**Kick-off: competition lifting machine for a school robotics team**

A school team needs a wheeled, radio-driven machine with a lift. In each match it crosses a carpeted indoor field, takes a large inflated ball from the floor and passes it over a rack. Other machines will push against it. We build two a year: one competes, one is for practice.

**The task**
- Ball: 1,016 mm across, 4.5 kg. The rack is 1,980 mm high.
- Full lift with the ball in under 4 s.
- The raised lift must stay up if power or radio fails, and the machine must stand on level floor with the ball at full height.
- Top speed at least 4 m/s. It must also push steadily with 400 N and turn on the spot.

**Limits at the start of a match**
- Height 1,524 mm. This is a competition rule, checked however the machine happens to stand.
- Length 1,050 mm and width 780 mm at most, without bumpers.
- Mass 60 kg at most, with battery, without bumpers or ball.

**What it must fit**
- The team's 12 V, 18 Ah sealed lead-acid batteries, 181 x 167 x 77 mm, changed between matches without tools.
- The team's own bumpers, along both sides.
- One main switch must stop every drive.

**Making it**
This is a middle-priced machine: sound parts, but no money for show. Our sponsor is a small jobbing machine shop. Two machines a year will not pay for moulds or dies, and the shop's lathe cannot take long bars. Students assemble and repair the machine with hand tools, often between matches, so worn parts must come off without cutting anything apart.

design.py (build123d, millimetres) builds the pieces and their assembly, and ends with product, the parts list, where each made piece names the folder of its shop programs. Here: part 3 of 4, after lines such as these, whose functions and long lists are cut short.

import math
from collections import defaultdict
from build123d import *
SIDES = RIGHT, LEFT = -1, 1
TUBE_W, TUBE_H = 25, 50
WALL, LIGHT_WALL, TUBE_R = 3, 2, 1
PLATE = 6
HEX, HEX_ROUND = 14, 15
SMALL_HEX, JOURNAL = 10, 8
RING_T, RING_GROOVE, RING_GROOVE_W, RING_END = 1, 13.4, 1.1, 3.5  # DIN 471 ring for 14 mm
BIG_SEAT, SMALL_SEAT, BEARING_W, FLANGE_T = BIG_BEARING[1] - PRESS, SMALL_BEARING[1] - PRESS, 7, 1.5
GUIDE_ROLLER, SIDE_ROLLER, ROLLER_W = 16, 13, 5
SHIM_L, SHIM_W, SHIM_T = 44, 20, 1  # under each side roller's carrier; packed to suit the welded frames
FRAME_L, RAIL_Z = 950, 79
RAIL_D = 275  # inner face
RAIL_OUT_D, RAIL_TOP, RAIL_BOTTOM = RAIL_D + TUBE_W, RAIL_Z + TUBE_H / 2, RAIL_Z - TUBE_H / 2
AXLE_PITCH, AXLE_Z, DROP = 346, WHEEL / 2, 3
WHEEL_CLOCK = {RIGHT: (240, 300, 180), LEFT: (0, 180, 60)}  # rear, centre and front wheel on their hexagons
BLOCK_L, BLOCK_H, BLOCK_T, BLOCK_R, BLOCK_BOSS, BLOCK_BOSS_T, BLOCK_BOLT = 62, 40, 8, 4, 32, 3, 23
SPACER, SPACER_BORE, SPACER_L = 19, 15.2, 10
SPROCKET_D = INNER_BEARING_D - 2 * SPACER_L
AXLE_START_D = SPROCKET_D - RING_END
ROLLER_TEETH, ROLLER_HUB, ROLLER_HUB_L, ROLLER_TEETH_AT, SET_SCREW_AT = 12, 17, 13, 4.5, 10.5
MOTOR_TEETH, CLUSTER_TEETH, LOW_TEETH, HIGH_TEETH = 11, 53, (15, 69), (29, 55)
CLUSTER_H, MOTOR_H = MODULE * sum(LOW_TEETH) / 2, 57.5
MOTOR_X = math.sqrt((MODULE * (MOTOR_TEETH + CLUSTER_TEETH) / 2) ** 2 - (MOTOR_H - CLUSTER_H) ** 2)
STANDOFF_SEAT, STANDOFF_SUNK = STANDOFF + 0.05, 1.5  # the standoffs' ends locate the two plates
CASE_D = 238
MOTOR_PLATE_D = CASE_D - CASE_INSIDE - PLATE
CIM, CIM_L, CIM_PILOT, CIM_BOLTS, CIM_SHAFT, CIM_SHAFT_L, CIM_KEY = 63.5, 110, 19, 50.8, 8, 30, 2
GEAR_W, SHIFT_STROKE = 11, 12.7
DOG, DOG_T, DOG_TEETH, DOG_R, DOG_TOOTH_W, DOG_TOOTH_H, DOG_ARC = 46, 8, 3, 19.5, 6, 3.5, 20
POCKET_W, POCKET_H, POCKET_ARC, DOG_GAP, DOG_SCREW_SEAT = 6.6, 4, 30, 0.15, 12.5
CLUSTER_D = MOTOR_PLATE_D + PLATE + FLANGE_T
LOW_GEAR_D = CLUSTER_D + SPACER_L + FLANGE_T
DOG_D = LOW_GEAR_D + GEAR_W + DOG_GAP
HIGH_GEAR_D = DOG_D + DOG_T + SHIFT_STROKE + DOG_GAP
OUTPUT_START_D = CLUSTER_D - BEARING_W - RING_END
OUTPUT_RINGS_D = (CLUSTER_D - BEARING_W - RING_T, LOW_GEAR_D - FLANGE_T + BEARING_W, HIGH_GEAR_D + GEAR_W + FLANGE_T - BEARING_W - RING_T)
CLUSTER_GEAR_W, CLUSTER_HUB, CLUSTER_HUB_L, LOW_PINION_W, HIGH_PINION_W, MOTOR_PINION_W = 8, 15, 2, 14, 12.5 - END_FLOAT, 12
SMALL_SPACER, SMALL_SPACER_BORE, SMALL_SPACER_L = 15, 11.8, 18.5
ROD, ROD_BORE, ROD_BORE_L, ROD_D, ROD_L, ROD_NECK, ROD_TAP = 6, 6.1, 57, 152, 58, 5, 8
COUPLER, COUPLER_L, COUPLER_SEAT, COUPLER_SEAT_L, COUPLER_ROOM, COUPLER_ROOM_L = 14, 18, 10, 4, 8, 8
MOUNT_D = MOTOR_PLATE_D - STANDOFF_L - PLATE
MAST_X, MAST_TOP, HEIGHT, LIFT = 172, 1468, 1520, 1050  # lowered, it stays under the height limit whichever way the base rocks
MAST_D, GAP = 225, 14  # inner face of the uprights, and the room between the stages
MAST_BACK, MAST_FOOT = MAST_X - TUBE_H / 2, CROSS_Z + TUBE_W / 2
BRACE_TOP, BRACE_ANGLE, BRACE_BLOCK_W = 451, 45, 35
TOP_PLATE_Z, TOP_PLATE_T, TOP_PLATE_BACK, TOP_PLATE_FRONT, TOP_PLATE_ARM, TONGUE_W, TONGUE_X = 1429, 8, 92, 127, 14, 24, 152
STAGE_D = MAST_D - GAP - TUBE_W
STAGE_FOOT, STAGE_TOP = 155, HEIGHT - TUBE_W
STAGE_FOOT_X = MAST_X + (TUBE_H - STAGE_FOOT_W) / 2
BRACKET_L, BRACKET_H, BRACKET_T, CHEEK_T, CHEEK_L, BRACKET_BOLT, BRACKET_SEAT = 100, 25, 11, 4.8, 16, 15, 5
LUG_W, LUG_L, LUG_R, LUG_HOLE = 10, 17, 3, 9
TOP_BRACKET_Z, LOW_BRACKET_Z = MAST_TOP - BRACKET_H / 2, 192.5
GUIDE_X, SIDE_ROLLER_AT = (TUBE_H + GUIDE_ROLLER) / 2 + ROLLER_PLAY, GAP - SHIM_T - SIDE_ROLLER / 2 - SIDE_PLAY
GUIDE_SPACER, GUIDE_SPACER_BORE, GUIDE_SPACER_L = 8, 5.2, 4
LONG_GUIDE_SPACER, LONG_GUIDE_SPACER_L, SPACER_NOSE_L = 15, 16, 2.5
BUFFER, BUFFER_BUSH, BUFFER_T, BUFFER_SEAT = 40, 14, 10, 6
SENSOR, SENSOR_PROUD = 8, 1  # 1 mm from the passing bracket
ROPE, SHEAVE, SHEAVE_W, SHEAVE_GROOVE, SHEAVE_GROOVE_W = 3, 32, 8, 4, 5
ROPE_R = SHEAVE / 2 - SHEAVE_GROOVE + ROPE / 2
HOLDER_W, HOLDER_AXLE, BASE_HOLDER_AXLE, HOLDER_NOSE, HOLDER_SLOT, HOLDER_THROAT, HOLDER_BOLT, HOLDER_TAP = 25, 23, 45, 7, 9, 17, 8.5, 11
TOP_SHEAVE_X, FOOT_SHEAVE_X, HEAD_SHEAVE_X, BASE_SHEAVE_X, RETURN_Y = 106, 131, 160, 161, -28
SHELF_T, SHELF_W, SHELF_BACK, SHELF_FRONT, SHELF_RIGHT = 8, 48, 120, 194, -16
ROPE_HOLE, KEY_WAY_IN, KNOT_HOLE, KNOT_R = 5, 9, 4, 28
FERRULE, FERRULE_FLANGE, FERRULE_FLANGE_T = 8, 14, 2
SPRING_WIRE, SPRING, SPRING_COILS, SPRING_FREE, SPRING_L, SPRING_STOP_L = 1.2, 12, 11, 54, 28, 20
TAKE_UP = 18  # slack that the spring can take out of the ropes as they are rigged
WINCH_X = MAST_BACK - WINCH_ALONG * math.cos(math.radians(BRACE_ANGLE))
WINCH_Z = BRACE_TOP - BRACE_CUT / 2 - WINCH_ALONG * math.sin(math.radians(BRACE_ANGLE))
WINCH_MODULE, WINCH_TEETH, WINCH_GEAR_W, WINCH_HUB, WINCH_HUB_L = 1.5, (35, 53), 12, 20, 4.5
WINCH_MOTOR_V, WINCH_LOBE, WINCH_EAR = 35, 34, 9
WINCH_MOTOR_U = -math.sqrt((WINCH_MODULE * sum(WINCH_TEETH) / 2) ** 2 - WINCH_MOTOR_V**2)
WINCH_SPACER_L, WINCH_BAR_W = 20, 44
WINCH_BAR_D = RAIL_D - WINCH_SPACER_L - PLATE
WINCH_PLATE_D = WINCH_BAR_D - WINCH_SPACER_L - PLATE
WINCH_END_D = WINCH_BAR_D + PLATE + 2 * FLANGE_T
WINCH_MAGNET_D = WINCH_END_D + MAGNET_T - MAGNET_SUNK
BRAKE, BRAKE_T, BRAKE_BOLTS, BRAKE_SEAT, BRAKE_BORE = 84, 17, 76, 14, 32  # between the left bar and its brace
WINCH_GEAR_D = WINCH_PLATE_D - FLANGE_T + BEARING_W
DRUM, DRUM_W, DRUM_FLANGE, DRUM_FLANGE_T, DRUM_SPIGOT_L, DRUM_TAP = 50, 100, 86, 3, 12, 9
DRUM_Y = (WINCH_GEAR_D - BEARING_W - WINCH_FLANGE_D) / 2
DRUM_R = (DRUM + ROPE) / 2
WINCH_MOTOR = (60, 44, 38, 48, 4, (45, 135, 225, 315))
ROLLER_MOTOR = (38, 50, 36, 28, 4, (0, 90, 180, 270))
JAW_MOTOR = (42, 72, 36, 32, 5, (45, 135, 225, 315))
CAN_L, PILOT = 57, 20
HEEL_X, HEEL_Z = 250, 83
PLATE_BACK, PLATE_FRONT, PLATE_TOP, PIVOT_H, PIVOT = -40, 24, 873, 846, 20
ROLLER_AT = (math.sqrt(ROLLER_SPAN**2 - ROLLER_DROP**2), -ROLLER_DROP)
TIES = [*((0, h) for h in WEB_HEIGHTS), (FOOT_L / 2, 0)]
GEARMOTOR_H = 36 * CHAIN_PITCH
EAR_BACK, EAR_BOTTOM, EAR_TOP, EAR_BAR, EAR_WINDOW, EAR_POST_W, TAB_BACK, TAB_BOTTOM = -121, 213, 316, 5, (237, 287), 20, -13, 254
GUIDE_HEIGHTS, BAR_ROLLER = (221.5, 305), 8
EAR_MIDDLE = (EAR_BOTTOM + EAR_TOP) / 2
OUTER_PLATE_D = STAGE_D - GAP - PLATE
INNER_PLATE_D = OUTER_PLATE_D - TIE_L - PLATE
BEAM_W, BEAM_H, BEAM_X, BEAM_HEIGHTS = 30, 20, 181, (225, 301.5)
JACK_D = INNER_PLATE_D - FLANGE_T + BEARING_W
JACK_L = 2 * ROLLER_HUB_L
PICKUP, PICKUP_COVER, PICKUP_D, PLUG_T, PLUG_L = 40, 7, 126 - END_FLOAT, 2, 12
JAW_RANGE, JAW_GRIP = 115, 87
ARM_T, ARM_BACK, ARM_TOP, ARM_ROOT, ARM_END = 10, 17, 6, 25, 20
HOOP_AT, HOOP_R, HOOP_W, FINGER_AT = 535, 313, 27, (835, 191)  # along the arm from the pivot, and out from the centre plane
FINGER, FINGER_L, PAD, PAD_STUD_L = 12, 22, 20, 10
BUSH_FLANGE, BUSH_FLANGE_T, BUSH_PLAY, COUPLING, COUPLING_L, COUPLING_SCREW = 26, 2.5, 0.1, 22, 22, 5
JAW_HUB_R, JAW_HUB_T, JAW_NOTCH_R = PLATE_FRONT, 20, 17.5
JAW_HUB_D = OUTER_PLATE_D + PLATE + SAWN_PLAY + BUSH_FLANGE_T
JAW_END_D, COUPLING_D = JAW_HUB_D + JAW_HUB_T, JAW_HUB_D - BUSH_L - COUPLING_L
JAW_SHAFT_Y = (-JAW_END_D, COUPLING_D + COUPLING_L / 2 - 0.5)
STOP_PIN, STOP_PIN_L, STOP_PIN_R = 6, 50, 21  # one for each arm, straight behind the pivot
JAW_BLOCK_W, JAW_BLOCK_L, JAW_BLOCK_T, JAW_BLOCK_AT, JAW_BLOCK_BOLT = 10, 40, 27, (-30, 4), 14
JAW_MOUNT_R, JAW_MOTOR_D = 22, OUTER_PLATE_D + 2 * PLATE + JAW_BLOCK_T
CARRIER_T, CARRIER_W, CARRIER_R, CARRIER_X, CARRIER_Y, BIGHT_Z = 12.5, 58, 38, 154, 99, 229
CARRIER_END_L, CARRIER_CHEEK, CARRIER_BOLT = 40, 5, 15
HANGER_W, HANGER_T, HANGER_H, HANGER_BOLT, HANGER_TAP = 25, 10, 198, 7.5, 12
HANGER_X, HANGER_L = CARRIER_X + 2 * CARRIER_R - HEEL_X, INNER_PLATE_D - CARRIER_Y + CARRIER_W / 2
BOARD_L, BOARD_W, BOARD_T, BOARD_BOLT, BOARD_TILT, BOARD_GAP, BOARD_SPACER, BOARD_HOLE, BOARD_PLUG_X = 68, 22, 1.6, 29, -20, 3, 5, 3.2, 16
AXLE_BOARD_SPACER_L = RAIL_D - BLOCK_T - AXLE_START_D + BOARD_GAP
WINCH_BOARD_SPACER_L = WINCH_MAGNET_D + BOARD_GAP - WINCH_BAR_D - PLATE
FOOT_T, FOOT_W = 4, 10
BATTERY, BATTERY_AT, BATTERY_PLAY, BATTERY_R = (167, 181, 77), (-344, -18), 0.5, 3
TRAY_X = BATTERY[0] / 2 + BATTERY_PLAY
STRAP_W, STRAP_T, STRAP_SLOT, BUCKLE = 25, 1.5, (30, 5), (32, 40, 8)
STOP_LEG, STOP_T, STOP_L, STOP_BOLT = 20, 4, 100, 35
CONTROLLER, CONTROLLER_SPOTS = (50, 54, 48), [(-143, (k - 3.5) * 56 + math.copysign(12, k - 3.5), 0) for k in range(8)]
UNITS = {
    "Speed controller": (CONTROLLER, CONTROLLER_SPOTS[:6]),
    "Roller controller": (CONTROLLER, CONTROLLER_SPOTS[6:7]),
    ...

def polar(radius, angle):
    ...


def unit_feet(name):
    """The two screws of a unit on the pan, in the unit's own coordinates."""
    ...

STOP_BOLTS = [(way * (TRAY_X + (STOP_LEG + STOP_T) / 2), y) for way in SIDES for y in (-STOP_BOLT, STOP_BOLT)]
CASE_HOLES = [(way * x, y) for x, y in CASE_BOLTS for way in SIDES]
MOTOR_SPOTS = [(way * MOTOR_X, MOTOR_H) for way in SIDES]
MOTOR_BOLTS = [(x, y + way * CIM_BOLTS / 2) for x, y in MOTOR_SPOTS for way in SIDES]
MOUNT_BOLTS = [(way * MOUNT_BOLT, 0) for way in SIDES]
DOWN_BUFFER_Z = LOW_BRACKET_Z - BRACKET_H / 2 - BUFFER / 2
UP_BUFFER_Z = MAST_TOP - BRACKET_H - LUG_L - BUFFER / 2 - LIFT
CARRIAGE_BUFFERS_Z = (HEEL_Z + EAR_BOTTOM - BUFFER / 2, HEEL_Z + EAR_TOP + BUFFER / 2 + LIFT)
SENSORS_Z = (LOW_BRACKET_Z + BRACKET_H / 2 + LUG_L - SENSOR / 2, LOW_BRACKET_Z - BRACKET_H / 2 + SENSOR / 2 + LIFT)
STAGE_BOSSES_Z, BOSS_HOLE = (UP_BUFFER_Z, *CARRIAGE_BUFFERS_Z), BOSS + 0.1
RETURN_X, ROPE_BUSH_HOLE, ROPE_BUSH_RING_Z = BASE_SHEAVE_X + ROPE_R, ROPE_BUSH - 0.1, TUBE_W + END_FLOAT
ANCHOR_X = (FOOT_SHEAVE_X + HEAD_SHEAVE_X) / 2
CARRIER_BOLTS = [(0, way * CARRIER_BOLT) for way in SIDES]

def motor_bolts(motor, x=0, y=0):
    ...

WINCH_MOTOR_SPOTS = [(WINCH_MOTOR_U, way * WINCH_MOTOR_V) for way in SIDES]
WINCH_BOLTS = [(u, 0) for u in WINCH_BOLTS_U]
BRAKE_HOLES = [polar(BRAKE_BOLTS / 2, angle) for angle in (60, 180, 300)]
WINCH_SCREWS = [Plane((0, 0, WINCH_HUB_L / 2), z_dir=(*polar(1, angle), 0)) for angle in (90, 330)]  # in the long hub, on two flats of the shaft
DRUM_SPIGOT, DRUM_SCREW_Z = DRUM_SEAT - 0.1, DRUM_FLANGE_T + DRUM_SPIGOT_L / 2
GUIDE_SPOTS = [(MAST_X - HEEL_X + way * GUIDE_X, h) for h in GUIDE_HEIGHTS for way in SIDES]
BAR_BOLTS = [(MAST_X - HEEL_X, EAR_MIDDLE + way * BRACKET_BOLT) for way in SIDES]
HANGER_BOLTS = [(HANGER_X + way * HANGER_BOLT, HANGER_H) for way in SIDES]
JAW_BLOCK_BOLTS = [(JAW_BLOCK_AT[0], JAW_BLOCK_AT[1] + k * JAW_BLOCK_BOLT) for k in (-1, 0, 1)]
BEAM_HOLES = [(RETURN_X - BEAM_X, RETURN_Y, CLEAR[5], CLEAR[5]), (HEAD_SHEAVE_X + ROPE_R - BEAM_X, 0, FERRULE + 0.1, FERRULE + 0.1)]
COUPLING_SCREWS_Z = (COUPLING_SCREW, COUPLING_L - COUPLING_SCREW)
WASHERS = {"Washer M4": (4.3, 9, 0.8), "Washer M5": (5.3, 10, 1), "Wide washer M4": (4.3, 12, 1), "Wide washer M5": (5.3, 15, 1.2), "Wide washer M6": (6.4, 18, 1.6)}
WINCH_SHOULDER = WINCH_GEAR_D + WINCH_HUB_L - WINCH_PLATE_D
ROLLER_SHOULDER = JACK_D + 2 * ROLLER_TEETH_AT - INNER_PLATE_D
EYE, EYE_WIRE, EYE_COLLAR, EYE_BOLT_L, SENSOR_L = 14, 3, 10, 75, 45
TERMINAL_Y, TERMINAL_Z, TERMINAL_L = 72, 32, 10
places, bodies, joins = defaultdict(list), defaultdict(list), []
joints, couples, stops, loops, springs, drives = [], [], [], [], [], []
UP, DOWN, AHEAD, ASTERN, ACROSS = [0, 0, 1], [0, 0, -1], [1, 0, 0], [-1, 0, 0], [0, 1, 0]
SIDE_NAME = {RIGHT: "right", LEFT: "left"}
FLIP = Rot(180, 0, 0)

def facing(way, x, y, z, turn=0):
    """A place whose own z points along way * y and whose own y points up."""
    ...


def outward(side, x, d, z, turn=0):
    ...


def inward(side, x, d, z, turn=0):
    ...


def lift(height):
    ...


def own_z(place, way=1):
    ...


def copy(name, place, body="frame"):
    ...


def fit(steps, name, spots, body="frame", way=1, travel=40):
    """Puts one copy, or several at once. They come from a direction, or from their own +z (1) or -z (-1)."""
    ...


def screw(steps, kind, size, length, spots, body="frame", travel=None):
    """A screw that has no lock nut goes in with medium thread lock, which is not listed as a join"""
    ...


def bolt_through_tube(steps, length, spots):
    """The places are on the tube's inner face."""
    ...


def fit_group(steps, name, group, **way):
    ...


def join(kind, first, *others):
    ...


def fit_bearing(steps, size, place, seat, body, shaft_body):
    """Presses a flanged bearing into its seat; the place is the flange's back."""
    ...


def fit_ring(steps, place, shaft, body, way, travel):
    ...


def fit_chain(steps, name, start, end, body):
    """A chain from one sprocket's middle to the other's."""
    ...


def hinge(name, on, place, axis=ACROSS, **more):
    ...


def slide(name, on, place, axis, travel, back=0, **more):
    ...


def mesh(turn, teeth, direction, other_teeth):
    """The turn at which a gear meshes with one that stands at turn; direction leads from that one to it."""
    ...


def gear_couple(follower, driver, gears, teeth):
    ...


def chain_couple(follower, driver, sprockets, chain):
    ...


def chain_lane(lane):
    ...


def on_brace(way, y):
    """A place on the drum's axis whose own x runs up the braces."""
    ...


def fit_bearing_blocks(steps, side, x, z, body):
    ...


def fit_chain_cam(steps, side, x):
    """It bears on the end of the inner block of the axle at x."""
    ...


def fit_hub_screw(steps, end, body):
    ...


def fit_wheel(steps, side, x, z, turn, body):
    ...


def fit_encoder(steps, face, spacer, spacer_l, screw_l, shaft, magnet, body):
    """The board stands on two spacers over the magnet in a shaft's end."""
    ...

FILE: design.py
def build_gearbox(steps, side, output):
    """Built up from the motor plate. It stands in low gear: the dog ties the low gear to the axle."""
    name, box = SIDE_NAME[side], []

    def at(d, x=0, y=0, turn=0):
        return outward(side, 0, d, AXLE_Z) * Pos(x, y) * Rot(0, 0, turn)

    inside, cluster_turn = MOTOR_PLATE_D + PLATE, mesh(0, LOW_TEETH[1], 90, LOW_TEETH[0])
    cluster, high = hinge(f"{name} cluster", "frame", at(CLUSTER_D, 0, CLUSTER_H)), hinge(f"{name} high gear", "frame", at(HIGH_GEAR_D + GEAR_W))
    low = hinge(f"{name} low gear", "frame", at(LOW_GEAR_D))
    plate = fit(box, "Motor plate", at(MOTOR_PLATE_D))
    fit_bearing(box, "F6902", at(inside), plate, "frame", output)
    fit_bearing(box, "F608", at(inside, 0, CLUSTER_H), plate, "frame", cluster)
    motors, pinions = [], []
    for k, (x, y) in enumerate(MOTOR_SPOTS, 1):
        turn = mesh(cluster_turn, CLUSTER_TEETH, math.degrees(math.atan2(y - CLUSTER_H, x)), MOTOR_TEETH)
        rotor = hinge(f"{name} motor {k}", "frame", at(MOTOR_PLATE_D, x, y))
        motor = [copy("Drive motor", at(MOTOR_PLATE_D, x, y)), copy("Drive motor shaft", at(MOTOR_PLATE_D, x, y, turn), rotor)]
        box.append({"put": motor, "from": [0, -side, 0], "travel": 40})
        pinions.append((rotor, fit(box, "Motor pinion", at(inside + CLUSTER_HUB_L, x, y, turn), rotor)))
        join("glue", pinions[-1][1], motor[1])  # the key drives; retaining compound keeps it in place
        motors += motor
    screw(box, "Button", 5, 12, [at(inside, *spot) for spot in MOTOR_BOLTS])
    fit(box, "Gearbox standoff", [at(MOUNT_D + PLATE, *spot) for spot in MOUNT_BOLTS], way=-1)
    screw(box, "Button", 5, 16, [at(inside, *spot) for spot in MOUNT_BOLTS])
    fit(box, "Gearbox standoff", [at(inside - STANDOFF_SUNK, *spot) for spot in CASE_HOLES])
    screw(box, "Button", 5, 16, [at(MOTOR_PLATE_D, *spot) * FLIP for spot in CASE_HOLES])

    stack, d = {}, CLUSTER_D
    fit(box, "Cluster shaft", at(d, 0, CLUSTER_H, cluster_turn), cluster)
    for piece, length in (("Cluster gear", CLUSTER_HUB_L + CLUSTER_GEAR_W), ("Low pinion", LOW_PINION_W), ("Small spacer", SMALL_SPACER_L)):
        stack[piece], d = fit(box, piece, at(d, 0, CLUSTER_H, cluster_turn), cluster, travel=70), d + length

    shaft = fit(box, "Output shaft", at(OUTPUT_START_D), output)
    fit_ring(box, at(OUTPUT_RINGS_D[0]), shaft, output, -1, 6)
    fit(box, "Shaft spacer", at(CLUSTER_D), output, travel=170)
    gear = []
    low_gear = fit(gear, "Low gear", at(LOW_GEAR_D), low)
    fit_bearing(gear, "F6902", at(LOW_GEAR_D) * FLIP, low_gear, low, output)
    fit_group(box, f"{name} low gear", gear, **{"from": [0, side, 0], "travel": 160})
    fit_ring(box, at(OUTPUT_RINGS_D[1]), shaft, output, 1, 150)
    dog = slide(f"{name} shift", output, at(DOG_D + DOG_T / 2), [0, side, 0], SHIFT_STROKE)
    piston = slide(f"{name} piston", "frame", at(MOUNT_D), [0, side, 0], SHIFT_STROKE)
    clutch = fit(box, "Dog", at(DOG_D + DOG_T / 2), dog, travel=150)
    rod = []
    fit(rod, "Shift rod", at(ROD_D), dog)
    rings = [copy("623 inner ring", at(ROD_D - COUPLER_SEAT_L), dog), copy("623 outer ring", at(ROD_D - COUPLER_SEAT_L), piston)]
    rod.append({"put": rings, "from": [0, -side, 0], "travel": 10})
    screw(rod, "Button", 3, 10, at(ROD_D - COUPLER_SEAT_L) * FLIP, dog)
    join("glue", fit(rod, "Shift coupler", at(ROD_D - COUPLER_L), piston, -1), rings[1])
    fit_group(box, f"{name} shift rod", rod, **{"from": [0, -side, 0], "travel": 110})
    screw(box, "Cap", 3, 25, at(DOG_D + DOG_T / 2) * Rot(90, 0, 0) * lift(DOG_SCREW_SEAT), dog)
    loops.append({"between": [dog, piston], "at": list(at(ROD_D).position), "axis": ACROSS})
    fit_ring(box, at(OUTPUT_RINGS_D[2]), shaft, output, 1, 120)
    gear, high_place = [], at(HIGH_GEAR_D + GEAR_W, turn=mesh(cluster_turn, HIGH_TEETH[0], -90, HIGH_TEETH[1]))
    high_gear = fit(gear, "High gear", high_place * FLIP, high)
    fit_bearing(gear, "F6902", high_place, high_gear, high, output)
    fit_group(box, f"{name} high gear", gear, **{"from": [0, side, 0], "travel": 120})
    high_pinion = fit(box, "High pinion", at(d, 0, CLUSTER_H, cluster_turn), cluster)

    cover, cover_place = [], inward(side, 0, CASE_D + PLATE, AXLE_Z)
    fit_bearing(cover, "F608", cover_place * Pos(0, CLUSTER_H, PLATE), fit(cover, "Gearbox plate", cover_place), "frame", cluster)
    fit_group(box, f"{name} gearbox plate", cover, **{"from": [0, side, 0], "travel": 110})
    screw(box, "Button", 5, 16, [at(CASE_D + PLATE, *spot) for spot in CASE_HOLES[2:]])
    fit(box, "Shaft spacer", at(SPROCKET_D - SPACER_L), output, travel=110)
    sprockets = [fit(box, "Drive sprocket", at(SPROCKET_D + k * SPACER_L), output, travel=100) for k in range(2)]
    cylinder = [copy("Shift cylinder", at(MOUNT_D, turn=90 * side)), copy("Piston rod", at(MOUNT_D), piston)]
    shifter = [{"put": cylinder}]
    fit(shifter, "Cylinder mount", at(MOUNT_D))
    fit(shifter, "Nose nut", at(MOUNT_D + PLATE))
    fit(shifter, "Jam nut", at(ROD_D - COUPLER_L) * FLIP, piston, -1, 16)
    fit_group(box, f"{name} cylinder", shifter, **{"from": [0, -side, 0], "travel": 50})
    screw(box, "Button", 5, 16, [at(MOUNT_D, *spot) * FLIP for spot in MOUNT_BOLTS])

    fit_group(steps, f"{name} gearbox", box, path=[[0, -side * 72, 0], [0, 0, 150]])
    for x, y in CASE_HOLES[:2]:
        steps.append({"put": [copy("Gearbox spacer", at(CASE_D + PLATE, x, y))], "path": [[-side * math.copysign(30, x), 0, 0], [0, 0, 50]]})
    bolt_through_tube(steps, 70, [at(RAIL_D, *spot) for spot in CASE_HOLES[:2]])
    stops.extend({"joint": dog, "at": end, "between": [clutch, gear]} for end, gear in ((0, low_gear), (SHIFT_STROKE, high_gear)))
    # This holds in low gear. Shifted, the dog lets the low gear go and ties the high gear to the axle, for 9.1:1
    couples.append({"follows": low, "drive": output, "ratio": 1, "between": [low_gear, clutch]})
    gear_couple(cluster, low, [stack["Low pinion"], low_gear], LOW_TEETH)
    gear_couple(high, cluster, [high_gear, high_pinion], HIGH_TEETH[::-1])
    for rotor, pinion in pinions:
        gear_couple(rotor, cluster, [pinion, stack["Cluster gear"]], (MOTOR_TEETH, CLUSTER_TEETH))
    drives.append({"joint": output, "by": motors[:2], "rated": 18, "peak": 96, "speed": 1430})  # two CIMs through 22.2:1, rated at 27 A each
    # The controller cuts the motors for the moment of a shift, so that the dog slides without load
    drives.append({"joint": dog, "by": cylinder, "rated": 100, "peak": 115, "speed": 130})  # 19 mm bore at 4.1 bar
    return sprockets


def build_drive(steps, side):
    """Returns each wheel's joint and tread."""
    name = SIDE_NAME[side]
    output = hinge(f"{name} drive", "frame", outward(side, 0, RAIL_D, AXLE_Z))
    fit_bearing_blocks(steps, side, 0, AXLE_Z, output)
    drivers = build_gearbox(steps, side, output)
    wheels = [[output, fit_wheel(steps, side, 0, AXLE_Z, WHEEL_CLOCK[side][1], output)]]
    for lane, (end, x) in enumerate((("rear", -AXLE_PITCH), ("front", AXLE_PITCH))):
        body = hinge(f"{name} {end} axle", "frame", outward(side, x, RAIL_D, RAIL_Z))
        fit_bearing_blocks(steps, side, x, RAIL_Z, body)
        fit_chain_cam(steps, side, x)
        axle = fit(steps, "End axle", outward(side, x, AXLE_START_D, RAIL_Z), body, travel=80)
        stack = [fit(steps, "Drive sprocket" if k == lane else "Shaft spacer", outward(side, x, SPROCKET_D + k * SPACER_L, RAIL_Z), body, -1) for k in (1, 0)]
        fit_ring(steps, outward(side, x, SPROCKET_D - RING_T, RAIL_Z), axle, body, -1, 6)
        wheels.append([body, fit_wheel(steps, side, x, RAIL_Z, WHEEL_CLOCK[side][2 * lane], body)])
        y = side * chain_lane(lane)
        chain_couple(body, output, [stack[1 - lane], drivers[lane]], fit_chain(steps, "Drive chain", (0, y, AXLE_Z), (x, y, RAIL_Z), "frame"))
        if end == "rear":
            face = inward(side, x, RAIL_D - BLOCK_T, RAIL_Z, BOARD_TILT)
            fit_encoder(steps, face, "Axle board spacer", AXLE_BOARD_SPACER_L, 35, axle, outward(side, x, AXLE_START_D, RAIL_Z), body)
    return wheels


def fit_side_roller(steps, lug, body):
    """The place is on the lug's face."""
    washer = WASHERS["Washer M4"][2]
    fit(steps, "Washer M4", lug, body, travel=10)
    fit(steps, "Side roller", lug * lift(washer), body, travel=10)
    screw(steps, "Button", 4, 16, lug * lift(washer + ROLLER_W), body)


def fit_guide_rollers(steps, spots, spacer, spacer_l, screw_l, body):
    fit(steps, spacer, spots, body, travel=10)
    fit(steps, "Guide roller", [spot * lift(spacer_l) for spot in spots], body, travel=10)
    screw(steps, "Button", 5, screw_l, [spot * lift(spacer_l + ROLLER_W) for spot in spots], body)


def fit_guide_bracket(steps, place, body, screw_l, roller_side, way=1):
    """The place is on the tube's face."""
    fit(steps, "Guide shim", place, body, travel=10)
    place = place * lift(SHIM_T)
    bracket = fit(steps, "Guide bracket", place, body, way, 60)
    screw(steps, "Button", 5, screw_l, [place * Pos(way * BRACKET_BOLT, 0, BRACKET_SEAT) for way in SIDES], body)
    lug = place * Pos(0, BRACKET_H / 2 + LUG_HOLE, SIDE_ROLLER_AT)
    fit_side_roller(steps, Location(Plane(lug.position, z_dir=roller_side)) * lift(LUG_W / 2), body)
    return bracket, [place * Pos(way * GUIDE_X, 0, BRACKET_T) for way in SIDES]


def fit_buffer(steps, place, body):
    bush, buffer = (fit(steps, name, place, body, travel=12) for name in ("Buffer bush", "Buffer"))
    join("glue", buffer, bush)
    screw(steps, "Button", 5, 16, place * lift(BUFFER_SEAT), body)
    return buffer


def fit_sheave(steps, name, base, body, seat, screw_l, holder="Sheave holder", axle=HOLDER_AXLE):
    """The holder stands on base; its screws' heads lie seat below it."""
    block, middle = [], Location(Plane((base * lift(axle)).position, z_dir=ACROSS))
    clevis, wheel = fit(block, holder, base, body), []
    join("press", fit(wheel, "Sheave", middle, hinge(name, body, middle)), fit(wheel, "Needle bearing", middle * lift(-SHEAVE_W / 2), name, travel=10))
    fit_group(block, name + " wheel", wheel, **{"from": own_z(base), "travel": 40})
    join("press", fit(block, "Sheave pin", middle * lift(-12), body), clevis)
    fit_group(steps, name, block, **{"from": own_z(base), "travel": 10})
    screw(steps, "Button", 4, screw_l, [base * Pos(0, way * HOLDER_BOLT, -seat) * FLIP for way in SIDES], body)


def on_carriage(way, y, x=0, h=0):
    """A place at x, h from the heel, facing along way * y."""
    return facing(way, HEEL_X + x, y, HEEL_Z + h)


def fit_end_screw(steps, place, body):
    fit(steps, "Wide washer M4", place, body, travel=6)
    screw(steps, "Button", 4, 10, place * lift(WASHERS["Wide washer M4"][2]), body)


def fit_sprocket(steps, place, body, way, set_screw=False):
    wheel = fit(steps, "Roller sprocket", place, body, way)
    if set_screw:
        fit(steps, "Set screw M3x4", place * Location(Plane((0, SMALL_HEX / 2 + 4, SET_SCREW_AT), z_dir=ACROSS)), body, travel=6)
    return wheel


def fit_chain_end(steps, flange, seat, body):
    """It hangs under the place; its screws' heads lie seat above it."""
    fit(steps, "Cable chain end", flange, body, -1, 10)
    screw(steps, "Button", 4, 16, [flange * Pos(x, y, seat) for x, y in CARRIER_BOLTS], body)


def fit_jaw_arm(steps, side, jaw):
    """A bush, and an arm that is welded to its hub. Returns the hub."""
    arm = []
    fit(steps, "Jaw bush", on_carriage(-side, side * JAW_HUB_D, 0, PIVOT_H), jaw, -1, 15)
    hub = fit(arm, "Jaw hub", on_carriage(RIGHT, side * (JAW_HUB_D + JAW_HUB_T / 2) + JAW_HUB_T / 2, 0, PIVOT_H), jaw)
    face = Plane((HEEL_X + ARM_BACK + ARM_T * (side == RIGHT), 0, HEEL_Z + PIVOT_H), x_dir=DOWN, z_dir=(side, 0, 0))
    join("weld", hub, fit(arm, "Jaw plate", Location(face), jaw, AHEAD))
    fit_group(steps, f"{SIDE_NAME[side]} jaw arm", arm, **{"from": [0, side, 0], "travel": 40})
    return hub

def fit_jaw_motor(steps, jaw, plate):
    """Its output goes through the left hub and bush into the coupling."""
    pivot, body, unit = on_carriage(LEFT, OUTER_PLATE_D + PLATE, 0, PIVOT_H), "carriage", []
    face = on_carriage(RIGHT, JAW_MOTOR_D, 0, PIVOT_H)
    pin = fit(steps, "Stop pin", on_carriage(RIGHT, JAW_MOTOR_D, -STOP_PIN_R, PIVOT_H), body, ACROSS)
    join("press", pin, plate)
    hub = fit_jaw_arm(steps, LEFT, jaw)
    fit(steps, "Jaw motor block", pivot * Pos(-JAW_BLOCK_AT[0], JAW_BLOCK_AT[1]), body)
    fit(unit, "Jaw motor plate", pivot * lift(JAW_BLOCK_T), body)
    motor = [copy("Jaw gearmotor", face * Rot(0, 0, 90), body), copy("Jaw gearmotor shaft", face, jaw)]
    unit.append({"put": motor, "from": ACROSS, "travel": 60})
    screw(unit, "Button", 5, 12, [face * Pos(x, y, PLATE) for x, y in motor_bolts(JAW_MOTOR)], body)
    fit_group(steps, "jaw motor", unit, **{"from": ACROSS, "travel": 60})
    screw(steps, "Button", 5, 40, [face * Pos(x, y) * FLIP for x, y in JAW_BLOCK_BOLTS], body)
    stops.extend({"joint": jaw, "at": end, "between": [hub, pin]} for end in (0, JAW_RANGE))
    # One 550 motor through 256:1, 1.2 N m an ampere; its controller's 16.5 A limit keeps it to the 20 N m that one arm bears alone
    drives.append({"joint": jaw, "by": motor, "rated": 14, "peak": 20, "speed": 366})


def build_carriage():
    """Returns its steps, and the bars that meet the stage's buffers."""
    steps, body, outer, inner, bars = [], "carriage", {}, {}, []
    face_d = OUTER_PLATE_D + PLATE
    beams = fit(steps, "Carriage beam", [Pos(BEAM_X, 0, HEEL_Z + h) for h in BEAM_HEIGHTS], body)
    for side in SIDES:
        outer[side] = fit(steps, f"{SIDE_NAME[side].title()} outer plate", on_carriage(RIGHT, side * (OUTER_PLATE_D + PLATE / 2) + PLATE / 2), body, [0, side, 0])
        join("weld", outer[side], *beams)
    join("glue", fit(steps, "Rope ferrule", Pos(HEAD_SHEAVE_X + ROPE_R, 0, HEEL_Z + BEAM_HEIGHTS[1] - BEAM_H / 2), body, -1, 25), beams[1])
    jaw = hinge("jaw", body, on_carriage(LEFT, 0, 0, PIVOT_H), [0, -1, 0], range=[0, JAW_RANGE])
    fit_jaw_motor(steps, jaw, outer[LEFT])
    coupling = on_carriage(RIGHT, COUPLING_D + COUPLING_L, 0, PIVOT_H)
    fit(steps, "Jaw coupling", coupling, jaw)

    roller, motors, lanes = hinge("roller", body, on_carriage(LEFT, 0, *ROLLER_AT)), [], {}
    for side in SIDES:
        name, leg = SIDE_NAME[side], []

        def at(d, x=0, h=0):
            return on_carriage(side, side * d, x, h)

        seat = at(face_d, MAST_X - HEEL_X, EAR_MIDDLE)
        fit(steps, "Guide shim", seat * Rot(0, 0, 90), body, travel=10)
        bars.append(fit(steps, "Side roller bar", seat * lift(SHIM_T), body))
        screw(steps, "Button", 5, 16, [at(OUTER_PLATE_D, *spot) * FLIP for spot in BAR_BOLTS], body)
        for h in (EAR_BOTTOM + BAR_ROLLER, EAR_TOP - BAR_ROLLER):
            fit_side_roller(steps, Location(Plane(at(face_d + SHIM_T + SIDE_ROLLER_AT, MAST_X + LUG_W / 2 - HEEL_X, h).position, z_dir=AHEAD)), body)
        fit(steps, "Plate tie", [at(INNER_PLATE_D + PLATE, *spot) for spot in TIES], body, -1, 10)
        screw(steps, "Button", 4, 16, [at(face_d, *spot) for spot in TIES], body)

        jack, rotor = hinge(f"{name} jackshaft", body, at(JACK_D)), hinge(f"{name} roller motor", body, at(INNER_PLATE_D, 0, GEARMOTOR_H))
        inner[side] = fit(leg, "Inner plate", on_carriage(RIGHT, side * (INNER_PLATE_D + PLATE / 2) + PLATE / 2), body)
        if side == LEFT:
            hanger = Pos(HEEL_X + HANGER_X, CARRIER_Y, HEEL_Z + HANGER_H)
            fit(leg, "Chain hanger", hanger, body, [0, -1, 0])
            screw(leg, "Button", 4, 16, [at(INNER_PLATE_D + PLATE, *spot) for spot in HANGER_BOLTS], body)
            fit_chain_end(leg, hanger * lift(-HANGER_T / 2), HANGER_T, body)
        face = at(INNER_PLATE_D, 0, GEARMOTOR_H)
        motor = [copy("Roller gearmotor", face, body), copy("Roller gearmotor shaft", face, rotor)]
        leg.append({"put": motor, "from": [0, -side, 0], "travel": 40})
        screw(leg, "Button", 4, 12, [face * Pos(x, y, PLATE) for x, y in motor_bolts(ROLLER_MOTOR)], body)
        top = fit_sprocket(leg, face * lift(ROLLER_SHOULDER + ROLLER_HUB_L) * FLIP, rotor, -1, set_screw=True)
        fit_bearing(leg, "F608", at(INNER_PLATE_D) * FLIP, inner[side], body, jack)
        fit(leg, "Jackshaft", at(JACK_D), jack)
        fit_end_screw(leg, at(INNER_PLATE_D - FLANGE_T) * FLIP, jack)
        heel = [fit_sprocket(leg, at(JACK_D + ROLLER_HUB_L) * FLIP, jack, -1), fit_sprocket(leg, at(JACK_D + ROLLER_HUB_L), jack, 1)]
        fit_group(steps, f"{name} inner plate", leg, path=[[0, -side * 38, 0], [300, 0, 0]])
        screw(steps, "Button", 4, 16, [at(INNER_PLATE_D, *spot) * FLIP for spot in TIES], body)
        fit_bearing(steps, "F608", at(face_d), outer[side], body, jack)
        fit_end_screw(steps, at(face_d + FLANGE_T), jack)
        y = side * (JACK_D + ROLLER_HUB_L + ROLLER_TEETH_AT)
        chain_couple(rotor, jack, [top, heel[1]], fit_chain(steps, "Leg chain", (HEEL_X, y, HEEL_Z), (HEEL_X, y, HEEL_Z + GEARMOTOR_H), body))
        motors, lanes[side] = motors + motor, (jack, heel[0])

    drum = []
    tube = fit(drum, "Roller tube", on_carriage(LEFT, PLUG_T - PICKUP_D, *ROLLER_AT), roller)
    for side in SIDES:
        join("weld", tube, fit(drum, "Roller plug", on_carriage(-side, side * PICKUP_D, *ROLLER_AT), roller, -1))
    join("glue", tube, fit(drum, "Roller cover", on_carriage(LEFT, PLUG_L - PICKUP_D, *ROLLER_AT), roller, travel=250))
    fit_group(steps, "roller", drum, **{"from": AHEAD, "travel": 90})
    sprocket_d, noses = JACK_D + ROLLER_HUB_L - 2 * ROLLER_TEETH_AT, {}
    for side in SIDES:
        fit(steps, "Small spacer", on_carriage(side, side * (sprocket_d - SMALL_SPACER_L), *ROLLER_AT), roller, travel=60)
        noses[side] = fit_sprocket(steps, on_carriage(side, side * sprocket_d, *ROLLER_AT), roller, AHEAD)
    fit(steps, "Roller shaft", on_carriage(LEFT, -JACK_D - JACK_L, *ROLLER_AT), roller, travel=360)
    for side in SIDES:
        fit(steps, "Set screw M3x4", on_carriage(side, side * sprocket_d, *ROLLER_AT) * Location(Plane((0, SMALL_HEX / 2 + 4, SET_SCREW_AT), z_dir=ACROSS)), roller, travel=6)
        fit_bearing(steps, "F608", on_carriage(side, side * face_d, *ROLLER_AT), outer[side], body, roller)
        fit_end_screw(steps, on_carriage(side, side * (face_d + FLANGE_T), *ROLLER_AT), roller)
        y, (jack, heel) = side * (sprocket_d + ROLLER_TEETH_AT), lanes[side]
        chain_couple(jack, roller, [heel, noses[side]], fit_chain(steps, "Foot chain", (HEEL_X, y, HEEL_Z), (HEEL_X + ROLLER_AT[0], y, HEEL_Z + ROLLER_AT[1]), body))

    pin = fit(steps, "Stop pin", on_carriage(RIGHT, -INNER_PLATE_D, -STOP_PIN_R, PIVOT_H), body, travel=60)
    join("press", pin, outer[RIGHT])
    hub = fit_jaw_arm(steps, RIGHT, jaw)
    stops.extend({"joint": jaw, "at": end, "between": [hub, pin]} for end in (0, JAW_RANGE))
    fit(steps, "Jaw shaft", on_carriage(LEFT, JAW_SHAFT_Y[0], 0, PIVOT_H), jaw, -1, 380)
    fit_hub_screw(steps, on_carriage(RIGHT, JAW_SHAFT_Y[0], 0, PIVOT_H), jaw)
    fit(steps, "Set screw M3x4", [coupling * Location(Plane((0, HEX / 2 + 4, z), z_dir=ACROSS)) for z in COUPLING_SCREWS_Z], jaw, travel=6)
    tips = [Pos(HEEL_X + ARM_BACK, side * FINGER_AT[1], HEEL_Z + PIVOT_H - FINGER_AT[0]) * Rot(0, -90, 0) for side in SIDES]
    fit(steps, "Jaw finger", tips, jaw, travel=10)
    screw(steps, "Button", 5, 20, [tip * lift(-ARM_T) * FLIP for tip in tips], jaw)
    fit(steps, "Jaw pad", [tip * lift(FINGER_L) for tip in tips], jaw, travel=15)

    x, y = BEAM_X + BEAM_HOLES[0][0], BEAM_HOLES[0][1]
    top = Pos(x, y, HEEL_Z + BEAM_HEIGHTS[0] + BEAM_H / 2)
    give = SPRING_L - SPRING_STOP_L
    tensioner = slide("rope tensioner", body, top, DOWN, give, TAKE_UP, holds_by="load")  # the return rope holds it against its spring
    sleeve_stop = fit(steps, "Spring stop", top, body, ASTERN)
    spring = fit(steps, "Rope spring", top, body, travel=20)
    bolt = fit(steps, "Eye bolt", top * lift(-BEAM_H - TAKE_UP) * FLIP, tensioner, travel=65)
    washer = fit(steps, "Wide washer M5", top * lift(SPRING_L), tensioner, travel=20)
    fit(steps, "Lock nut M5", top * lift(SPRING_L + WASHERS["Wide washer M5"][2]), tensioner, travel=20)
    springs.append({"copy": spring, "from": [body, list(top.position)], "to": [tensioner, list((top * lift(SPRING_L)).position)]})
    stops.extend([{"joint": tensioner, "at": -TAKE_UP, "between": [bolt, beams[0]]}, {"joint": tensioner, "at": give, "between": [washer, sleeve_stop]}])
    drives.append({"joint": roller, "by": motors[:2], "rated": 2.8, "peak": 18, "speed": 3600})  # two 550 motors through 26:1
    return steps, bars


def build_mast(steps):
    stage = slide("stage", "frame", Pos(MAST_X, 0, LOW_BRACKET_Z), UP, LIFT)
    carriage = slide("carriage", stage, Pos(MAST_X, 0, HEEL_Z + EAR_MIDDLE), UP, LIFT)
    frame, guides = [], []
    foot = fit(frame, "Stage foot tube", Pos(STAGE_FOOT_X, 0, STAGE_FOOT + TUBE_W / 2), stage)
    posts = [fit(frame, "Stage upright", Pos(MAST_X, side * (STAGE_D + TUBE_W / 2), STAGE_FOOT) * Rot(0, 0, 90 - 90 * side), stage, [0, side, 0]) for side in SIDES]
    for side, tube in zip(SIDES, posts):
        join("weld", tube, *fit(frame, "Stage boss", [outward(side, MAST_X, STAGE_D, z) for z in STAGE_BOSSES_Z], stage))
    join("weld", fit(frame, "Stage top tube", Pos(MAST_X, 0, STAGE_TOP + TUBE_W / 2), stage), *posts)
    shelf = Pos(FOOT_SHEAVE_X, 0, STAGE_FOOT + TUBE_W)
    join("weld", foot, *posts, fit(frame, "Sheave shelf", shelf, stage))
    guide = Pos(RETURN_X, RETURN_Y, STAGE_FOOT)
    bush = fit(frame, "Rope bush", guide, stage, -1)
    join("press", bush, foot)
    fit_ring(frame, guide * lift(ROPE_BUSH_RING_Z), bush, stage, 1, 6)
    fit_sheave(frame, "foot sheave", shelf * lift(SHELF_T), stage, SHELF_T, 16)
    fit_sheave(frame, "head sheave", Pos(HEAD_SHEAVE_X, 0, STAGE_TOP) * FLIP, stage, WALL, 12)
    carriage_steps, bars = build_carriage()
    for side, bar in zip(SIDES, bars):
        top, top_spots = fit_guide_bracket(steps, inward(side, MAST_X, MAST_D, TOP_BRACKET_Z, 180), "frame", 16, AHEAD, UP)
        bolts = [inward(side, MAST_X + way * BRACKET_BOLT, STAGE_D, LOW_BRACKET_Z) for way in SIDES]
        fit(frame, "Crush sleeve", [bolt * lift(-TUBE_W) for bolt in bolts], stage)
        low, low_spots = fit_guide_bracket(frame, outward(side, MAST_X, STAGE_D + TUBE_W, LOW_BRACKET_Z), stage, 40, ASTERN)
        fit(frame, "Washer M5", bolts, stage, travel=12)
        fit(frame, "Lock nut M5", [bolt * lift(WASHERS["Washer M5"][2]) for bolt in bolts], stage, travel=12)
        guides += [(top_spots, "frame"), (low_spots, stage)]
        ends = [(stage, 0, low, fit_buffer(steps, inward(side, MAST_X, MAST_D, DOWN_BUFFER_Z), "frame")),
                (stage, LIFT, fit_buffer(frame, outward(side, MAST_X, STAGE_D + TUBE_W, UP_BUFFER_Z), stage), top),
                *((carriage, end, bar, fit_buffer(frame, inward(side, MAST_X, STAGE_D, z), stage)) for end, z in zip((0, LIFT), CARRIAGE_BUFFERS_Z))]
        stops.extend({"joint": joint, "at": end, "between": pair} for joint, end, *pair in ends if side == RIGHT)
    fit_group(frame, "carriage", carriage_steps, **{"from": AHEAD, "travel": 120})
    for side in SIDES:
        spots = [on_carriage(side, side * (OUTER_PLATE_D + PLATE), *spot) for spot in GUIDE_SPOTS]
        fit_guide_rollers(frame, spots, "Long guide spacer", LONG_GUIDE_SPACER_L, 35, carriage)
        fit(frame, "Lock nut M5", [spot * lift(-PLATE) * FLIP for spot in spots], carriage, travel=10)
    for name, y in (("top sheave", 0), ("return sheave", RETURN_Y)):
        fit_sheave(steps, name, Pos(TOP_SHEAVE_X, y, TOP_PLATE_Z) * FLIP, "frame", TOP_PLATE_T, 16)
    fit_chain_end(steps, Pos(CARRIER_X, CARRIER_Y, TOP_PLATE_Z), TOP_PLATE_T, "frame")
    fit_sheave(steps, "base sheave", Pos(BASE_SHEAVE_X, RETURN_Y, MAST_FOOT), "frame", WALL, 12, "Base sheave holder", BASE_HOLDER_AXLE)
    fit_group(steps, "inner stage", frame, **{"from": AHEAD, "travel": 400})
    for spots, body in guides:
        fit_guide_rollers(steps, spots, "Guide spacer", GUIDE_SPACER_L, 20, body)
    switches = [outward(LEFT, MAST_X, MAST_D - SENSOR_PROUD, z) for z in SENSORS_Z]
    fit(steps, "Limit switch", switches, travel=50)
    fit(steps, "Switch nut", [switch * lift(SENSOR_PROUD + TUBE_W) for switch in switches])


def build_winch(steps):
    winch, unit, drum = hinge("winch", "frame", on_brace(LEFT, WINCH_PLATE_D), range=[0, round(LIFT / LIFT_RATIO)]), [], []
    fit(drum, "Drum barrel", on_brace(LEFT, DRUM_Y), winch)
    for side in SIDES:
        flange = on_brace(-side, DRUM_Y + side * DRUM_W / 2)
        fit(drum, "Drum flange", flange, winch, -1)
        for way in SIDES:
            screw(drum, "Button", 4, 10, flange * Location(Plane((0, way * DRUM / 2, DRUM_SCREW_Z), z_dir=(0, way, 0))), winch)
    face = on_brace(RIGHT, WINCH_PLATE_D + PLATE)
    fit_bearing(unit, "F6902", face * lift(PLATE), fit(unit, "Winch plate", face), "frame", winch)
    motors, pinions = [], []
    for k, (u, v) in enumerate(WINCH_MOTOR_SPOTS, 1):
        seat = on_brace(LEFT, WINCH_PLATE_D) * Pos(u, v)
        rotor, turned = hinge(f"winch motor {k}", "frame", seat), seat * Rot(0, 0, mesh(0, WINCH_TEETH[1], math.degrees(math.atan2(v, u)), WINCH_TEETH[0]))
        motor = [copy("Winch gearmotor", seat), copy("Winch gearmotor shaft", turned, rotor)]
        unit.append({"put": motor, "from": [0, -1, 0], "travel": 40})
        screw(unit, "Button", 4, 12, [seat * Pos(x, y, PLATE) for x, y in motor_bolts(WINCH_MOTOR)])
        pinions.append((rotor, fit(unit, "Winch pinion", turned * lift(WINCH_SHOULDER), rotor)))
        fit_end_screw(unit, turned * lift(WINCH_SHOULDER + WINCH_GEAR_W), rotor)
        motors += motor
    shaft = fit(unit, "Drum shaft", on_brace(LEFT, -WINCH_END_D), winch, -1, 60)
    gear = fit(unit, "Winch gear", on_brace(LEFT, WINCH_GEAR_D), winch)
    for hole in WINCH_SCREWS:
        fit(unit, "Set screw M3x4", on_brace(LEFT, WINCH_GEAR_D) * Location(hole) * lift(HEX / 2 + 4), winch, travel=6)
    fit(unit, "Drum spacer", on_brace(LEFT, DRUM_Y + DRUM_W / 2), winch, -1, 500)
    fit_group(unit, "drum", drum, **{"from": [0, -1, 0], "travel": 320})
    fit(unit, "Drum spacer", on_brace(RIGHT, DRUM_Y - DRUM_W / 2), winch, travel=220)
    fit(unit, "Winch spacer", [on_brace(LEFT, WINCH_PLATE_D + PLATE) * Pos(*spot) for spot in WINCH_BOLTS])
    for side, name in ((RIGHT, "Winch bar"), (LEFT, "Brake bar")):
        bar, end = on_brace(-side, side * (WINCH_BAR_D + PLATE)), []
        fit_bearing(end, "F6902", bar * lift(PLATE), fit(end, name, bar), "frame", winch)
        fit_group(unit, name.lower(), end, **{"from": [0, side, 0], "travel": 40})
    brake = on_brace(LEFT, WINCH_BAR_D + PLATE)
    unit.append({"put": [copy("Brake", brake), copy("Brake disc", brake, winch)], "from": ACROSS, "travel": 20})
    screw(unit, "Button", 4, 20, [brake * Pos(x, y, BRAKE_SEAT) for x, y in BRAKE_HOLES])
    fit_encoder(unit, on_brace(RIGHT, -WINCH_BAR_D - PLATE), "Winch board spacer", WINCH_BOARD_SPACER_L, 16, shaft, on_brace(LEFT, -WINCH_MAGNET_D), winch)
    fit_group(steps, "winch", unit, **{"from": ASTERN, "travel": 300})
    for side, length, nut_d in ((RIGHT, 60, WINCH_BAR_D), (LEFT, 90, WINCH_PLATE_D)):
        bolts = [on_brace(side, 0) * Pos(*spot) for spot in WINCH_BOLTS]
        fit(steps, "Winch spacer", [bolt * lift(RAIL_D - WINCH_SPACER_L) for bolt in bolts], way=[-1, 0, 1])
        bolt_through_tube(steps, length, [bolt * lift(RAIL_D) for bolt in bolts])
        fit(steps, "Lock nut M5", [bolt * lift(nut_d) * FLIP for bolt in bolts], travel=16)
    for rotor, pinion in pinions:
        gear_couple(rotor, winch, [pinion, gear], WINCH_TEETH)
    couples.extend({"follows": joint, "drive": winch, "ratio": LIFT_RATIO, "cable": True} for joint in ("stage", "carriage"))
    drives.append({"joint": winch, "by": motors[:2], "rated": 5.5, "peak": 25, "speed": 2670, "brake": True})  # two 550 motors through 34.9:1, rated at 20 A each


LIFT_RATIO = math.radians(DRUM_R) / 2  # mm a degree, for the stage and for the carriage in it


def fit_units(steps, names):
    for name in names:
        units = [Pos(x, y, RAIL_BOTTOM) * Rot(0, 0, turn) for x, y, turn in UNITS[name][1]]
        fit(steps, name, units, travel=120)
        screw(steps, "Button", 4, 8, [unit * Pos(x, y, FOOT_T) for unit in units for x, y in unit_feet(name)], travel=120)


def fit_battery(steps):
    tray = Pos(*BATTERY_AT, RAIL_BOTTOM)
    fit(steps, "Battery stop", [tray * Rot(0, 0, turn) * Pos(TRAY_X, 0) for turn in (0, 180)], travel=60)
    screw(steps, "Button", 4, 8, [tray * Pos(x, y, STOP_T) for x, y in STOP_BOLTS])
    battery, strap = fit(steps, "Battery", tray, travel=100), copy("Battery strap", tray)
    steps.append({"put": [strap], "in_place": "threaded"})
    join("tie", strap, battery)
    fit(steps, "Strap buckle", tray * lift(BATTERY[2] + STRAP_T), travel=10)


# ---- Ropes, wires and air lines

RED, BLACK, SIGNAL, AIR, CORD = "red rubber", "black rubber", "light grey rubber", "blue plastic", "#d8d8d0 plastic"
WIRE, TWIN = 4.4, 1.6  # 10 AWG, and the offset of each wire of a pair


def route(diameter, finish, *way):
    return lead(diameter, finish, bends(diameter, "frame", *way))


def bends(diameter, body, *way):
    """A lead's points from corner to corner, bent to three diameters where its legs allow."""
    points = [Vector(point) for point in way]
    legs = [b - a for a, b in zip(points, points[1:])]
    room = [leg.length * (0.96 if k in (0, len(legs) - 1) else 0.48) for k, leg in enumerate(legs)]
    through = [(body, points[0], legs[0])]
    for k, (point, before, after) in enumerate(zip(points[1:], legs, legs[1:])):
        reach = min(3 * diameter * math.tan(math.radians(before.get_angle(after)) / 2) + 1, room[k], room[k + 1])
        through += [(body, point - before.normalized() * reach, before), (body, point + after.normalized() * reach, after)]
    return through + [(body, points[-1], legs[-1])]


def lead(diameter, finish, through):
    return {"d": diameter, "finish": finish, "through": [[body, [round(v, 1) for v in point], [round(v, 3) for v in Vector(way).normalized()]] for body, point, way in through]}


def pair(*way):
    return [route(WIRE, finish, *(Vector(point) + Vector(1, 1, 1) * offset for point in way)) for finish, offset in ((RED, TWIN), (BLACK, -TWIN))]


def wrap(body, x, y, z, radius, angles, lead_per_turn=0):
    """Points round a sheave or the drum; angles run from ahead (0) to up (90)."""
    sense = 1 if angles[1] > angles[0] else -1
    return [(body, (x + polar(radius, a)[0], y + lead_per_turn * abs(a - angles[0]) / 360, z + polar(radius, a)[1]), (sense * polar(1, a + 90)[0], 0, sense * polar(1, a + 90)[1])) for a in angles]


def drum_end(side):
    """A rope's end, from its knot outside that flange."""
    x, z = polar(KNOT_R, BRACE_ANGLE)
    return [("winch", (WINCH_X + x, DRUM_Y + side * (DRUM_W / 2 - depth), WINCH_Z + z), (0, -side, 0)) for depth in (0, DRUM_FLANGE_T + 2)]


def rigging():
    """The lift rope is knotted in the top plate, so the stage rises by half of what is wound in, and the carriage by as much again.
    The return rope goes up over a sheave of its own before it comes down to the base, so that both ropes meet the plain drum within 1.5 degrees.
    Both are pre-stretched polyethylene braid."""
    start, lay, shelf_top = DRUM_W / 2 - DRUM_SCREW_Z - 5.5, ROPE + 0.1, STAGE_FOOT + TUBE_W + SHELF_T
    lower, upper = (HEEL_Z + h for h in BEAM_HEIGHTS)
    hoist = drum_end(LEFT) + wrap("frame", WINCH_X, DRUM_Y + start, WINCH_Z, DRUM_R, range(90, 3 * 360 + 1, 90), -lay)
    hoist += wrap("frame", TOP_SHEAVE_X, 0, TOP_PLATE_Z - HOLDER_AXLE, ROPE_R, (180, 90, 0))
    hoist += wrap("stage", FOOT_SHEAVE_X, 0, shelf_top + HOLDER_AXLE, ROPE_R, (180, 270, 360))
    hoist += [("frame", (ANCHOR_X, 0, TOP_PLATE_Z + h), UP) for h in (0, TOP_PLATE_T)]
    hoist += wrap("stage", HEAD_SHEAVE_X, 0, STAGE_TOP - HOLDER_AXLE, ROPE_R, (180, 90, 0))
    hoist += [("carriage", (HEAD_SHEAVE_X + ROPE_R, 0, upper + h), DOWN) for h in (BEAM_H / 2, -BEAM_H / 2 - FERRULE_FLANGE_T)]
    back = drum_end(RIGHT) + wrap("frame", WINCH_X, DRUM_Y - start, WINCH_Z, DRUM_R, range(0, -14 * 360 - 181, -90), lay)
    back += wrap("frame", TOP_SHEAVE_X, RETURN_Y, TOP_PLATE_Z - HOLDER_AXLE, ROPE_R, (180, 90, 0))
    back += wrap("frame", BASE_SHEAVE_X, RETURN_Y, MAST_FOOT + BASE_HOLDER_AXLE, ROPE_R, (180, 270, 360))
    back.append(("rope tensioner", (RETURN_X, RETURN_Y, lower - BEAM_H / 2 - TAKE_UP - EYE - 1), UP))
    return [lead(ROPE, CORD, hoist), lead(ROPE, CORD, back)]


def port(name, k, x, y, z):
    """A point on the k-th unit of that name, in the unit's own coordinates."""
    return (places[name][k] * Pos(x, y, z)).position


def controller_port(k, x, y, z):
    """A point on the k-th of the eight motor controllers."""
    return Vector(*CONTROLLER_SPOTS[k][:2], RAIL_BOTTOM) + (x, y, z)


def on_winch(u, v, y):
    return (on_brace(RIGHT, y) * Pos(u, v)).position


def up_the_mast(k, x, d):
    """The k-th lane from the aisle, under the left motors and over the chain, to a place outside the left upright."""
    y, turn, z = 116 + 5 * k, 122 - 5 * k, 114 + 5 * (k % 3)
    return [(AISLE_X, y, 92), (turn, y, 92), (turn, 190, 92), (turn, 222, z), (turn, d, z), (x, d, z)]


def to_controller(k, z):
    """From the aisle, between the speed controllers and under the middle tube to the k-th input."""
    y, inlet = 4.5 * (k % 4) - 7, port("Robot controller", 0, 63, 44 - 4.5 * k, 14)
    return [(AISLE_X - 10, y, z), (-186, y, z), (-186, inlet.Y, 60), (-240, inlet.Y, 60), inlet]


def encoder_plug(k):
    return [(places["Encoder board"][k] * Pos(BOARD_PLUG_X, -BOARD_W / 2 - out, BOARD_T + 2.5)).position for out in (0, 14)]


AISLE_X, MAST_LANE_D, LOOM_Z = -92, 260, 99


def supply():
    plus, minus = (port("Battery", 0, BATTERY[0] / 2 + TERMINAL_L - 2, way * TERMINAL_Y + 1.5, TERMINAL_Z) for way in (1, -1))
    plug = {(pole, end): port("Battery plug", 0, 8 * pole, 40 * end, 8) for pole in SIDES for end in SIDES}
    studs = [port("Main breaker", 0, way * 15, -13, 42) for way in SIDES]
    feed, ground = (port("Breaker panel", 0, -22, y, 32) for y in (24, -36))
    return [
        route(8, RED, plus, (-249, 94, plus.Z), plug[-1, -1] + (16, 0, 0), plug[-1, -1]),
        route(8, BLACK, minus, minus + (2, 20, 0), (-240, -20, 84), (-240, 108, 80), plug[1, -1] + (16, 0, 0), plug[1, -1]),
        route(8, RED, plug[-1, 1], plug[-1, 1] + (-36, 0, 0), plug[-1, 1] + (-36, 0, 64), studs[0] + (0, 0, 30), studs[0]),
        route(8, RED, studs[1], studs[1] + (0, 0, 27), feed + (0, 0, 37), feed),
        route(8, BLACK, plug[1, 1], plug[1, 1] + (-27, 0, 0), plug[1, 1] + (-27, 0, 53), ground + (0, 0, 29), ground),
    ]


def branches():
    """From the breaker panel over the middle tube, and the pulses from the controller under it."""
    leads, outlets = [], [port("Breaker panel", 0, 36, 9 * k - 45, 18) for k in range(11)]
    for k in range(8):
        start, end, lane = outlets[k + 3], controller_port(k, -25, 23, 31), Vector(-200 - 9 * (k // 2), 0, LOOM_Z + 8 * (k % 2))
        way = [(lane.X, start.Y, lane.Z), (lane.X, end.Y, lane.Z)] if abs(end.Y - start.Y) > 40 else [(-220, start.Y, lane.Z), (-200, end.Y, lane.Z)]
        leads += pair(start, (start.X, start.Y, lane.Z), *way, end)
        start, end = port("Robot controller", 0, 63, 3.5 * k - 36, 14), controller_port(k, -25, -16, 12)
        leads.append(route(2.5, SIGNAL, start, (-240, start.Y, 59), (-192 - 2 * k, start.Y, 59), (-192 - 2 * k, end.Y, 62), end))
    for k, start in enumerate(outlets[1:3]):
        end, y = port("Relay", k, 8, 22, 14), 12 * k - 6
        leads.append(route(5, BLACK, start, (start.X, start.Y, LOOM_Z), (-238, start.Y, LOOM_Z), (-238, y, LOOM_Z), (-190, y, LOOM_Z), (AISLE_X - 4, y, 80), (AISLE_X - 4, end.Y, end.Z), end))
        start = port("Relay", k, -8, 22, 14)
        leads.append(route(2.5, SIGNAL, start, (AISLE_X - 10, start.Y, 64), *to_controller(k, 64)))
    start, end = outlets[0], port("Robot controller", 0, 55, 0, 30)
    leads.append(route(5, BLACK, start, (start.X, start.Y, LOOM_Z + 8), (-246, start.Y, LOOM_Z + 8), (-246, -125, LOOM_Z + 8), (end.X, end.Y, LOOM_Z + 8), end))
    leads.append(route(5, BLACK, port("Robot controller", 0, -63, 22, 14), port("Radio modem", 0, 22, -23, 14)))
    return leads


def motor_leads():
    leads, outlets = [], [controller_port(k, 25, 23, 31) for k in range(6)]
    for k, start in enumerate(outlets[:4]):
        side, way = SIDES[k // 2], SIDES[k % 2]
        x, z, lane = way * MOTOR_X - 8 * (1 + way), AXLE_Z + MOTOR_H - 15 + 5 * way, AISLE_X + 5 * way
        leads += pair(start, (lane, start.Y, 90), (lane, side * 44, LOOM_Z), (-72, side * 44, z), (x, side * 44, z), (x, side * (MOTOR_PLATE_D - CIM_L + 2.4), z))
    for way, start in zip(SIDES, outlets[4:]):
        lane, v, terminal = AISLE_X - 6 + 5 * way, way * (WINCH_MOTOR_V - 13), WINCH_PLATE_D - WINCH_MOTOR[1] - CAN_L - 7.6
        leads += pair(start, (lane, start.Y, 100), (lane, 232, 102), on_winch(-262, 8 * way, 262), on_winch(-128, 8 * way, 262), on_winch(-128, 8 * way, 92), on_winch(WINCH_MOTOR_U, v, 92), on_winch(WINCH_MOTOR_U, v, terminal))
    start = port("Relay", 0, 8, -22, 14)
    leads.append(route(5, BLACK, start, (-17, start.Y, start.Z), port("Compressor", 0, -17, -26, 31)))
    start, end = port("Relay", 1, -8, -22, 14), port("Shift valve", 0, 20, 12, 8)
    leads.append(route(5, BLACK, start, (-20, start.Y, 59), (70, start.Y, 59), (70, end.Y, end.Z), end))
    start = port("Relay", 0, 18, 14, 14)
    leads.append(route(5, BLACK, start, start + (0, 16, 0), (AISLE_X + 8, 0, 78), (AISLE_X + 8, 170, 78), (AISLE_X + 8, 228, 104), on_winch(-250, 22, 264), on_winch(-36, 22, 264)))
    return leads


def down_the_chain(y):
    """From the cable chain's fixed end round its bight to its moving end."""
    fixed, moving = TOP_PLATE_Z - CARRIER_END_L, HEEL_Z + HANGER_H - HANGER_T / 2 - CARRIER_END_L
    bight = wrap("stage", CARRIER_X + CARRIER_R, y, BIGHT_Z, CARRIER_R, (180, 270, 360))
    return [("frame", (CARRIER_X, y, fixed), DOWN), *bight, ("carriage", (HEEL_X + HANGER_X, y, moving), UP)]
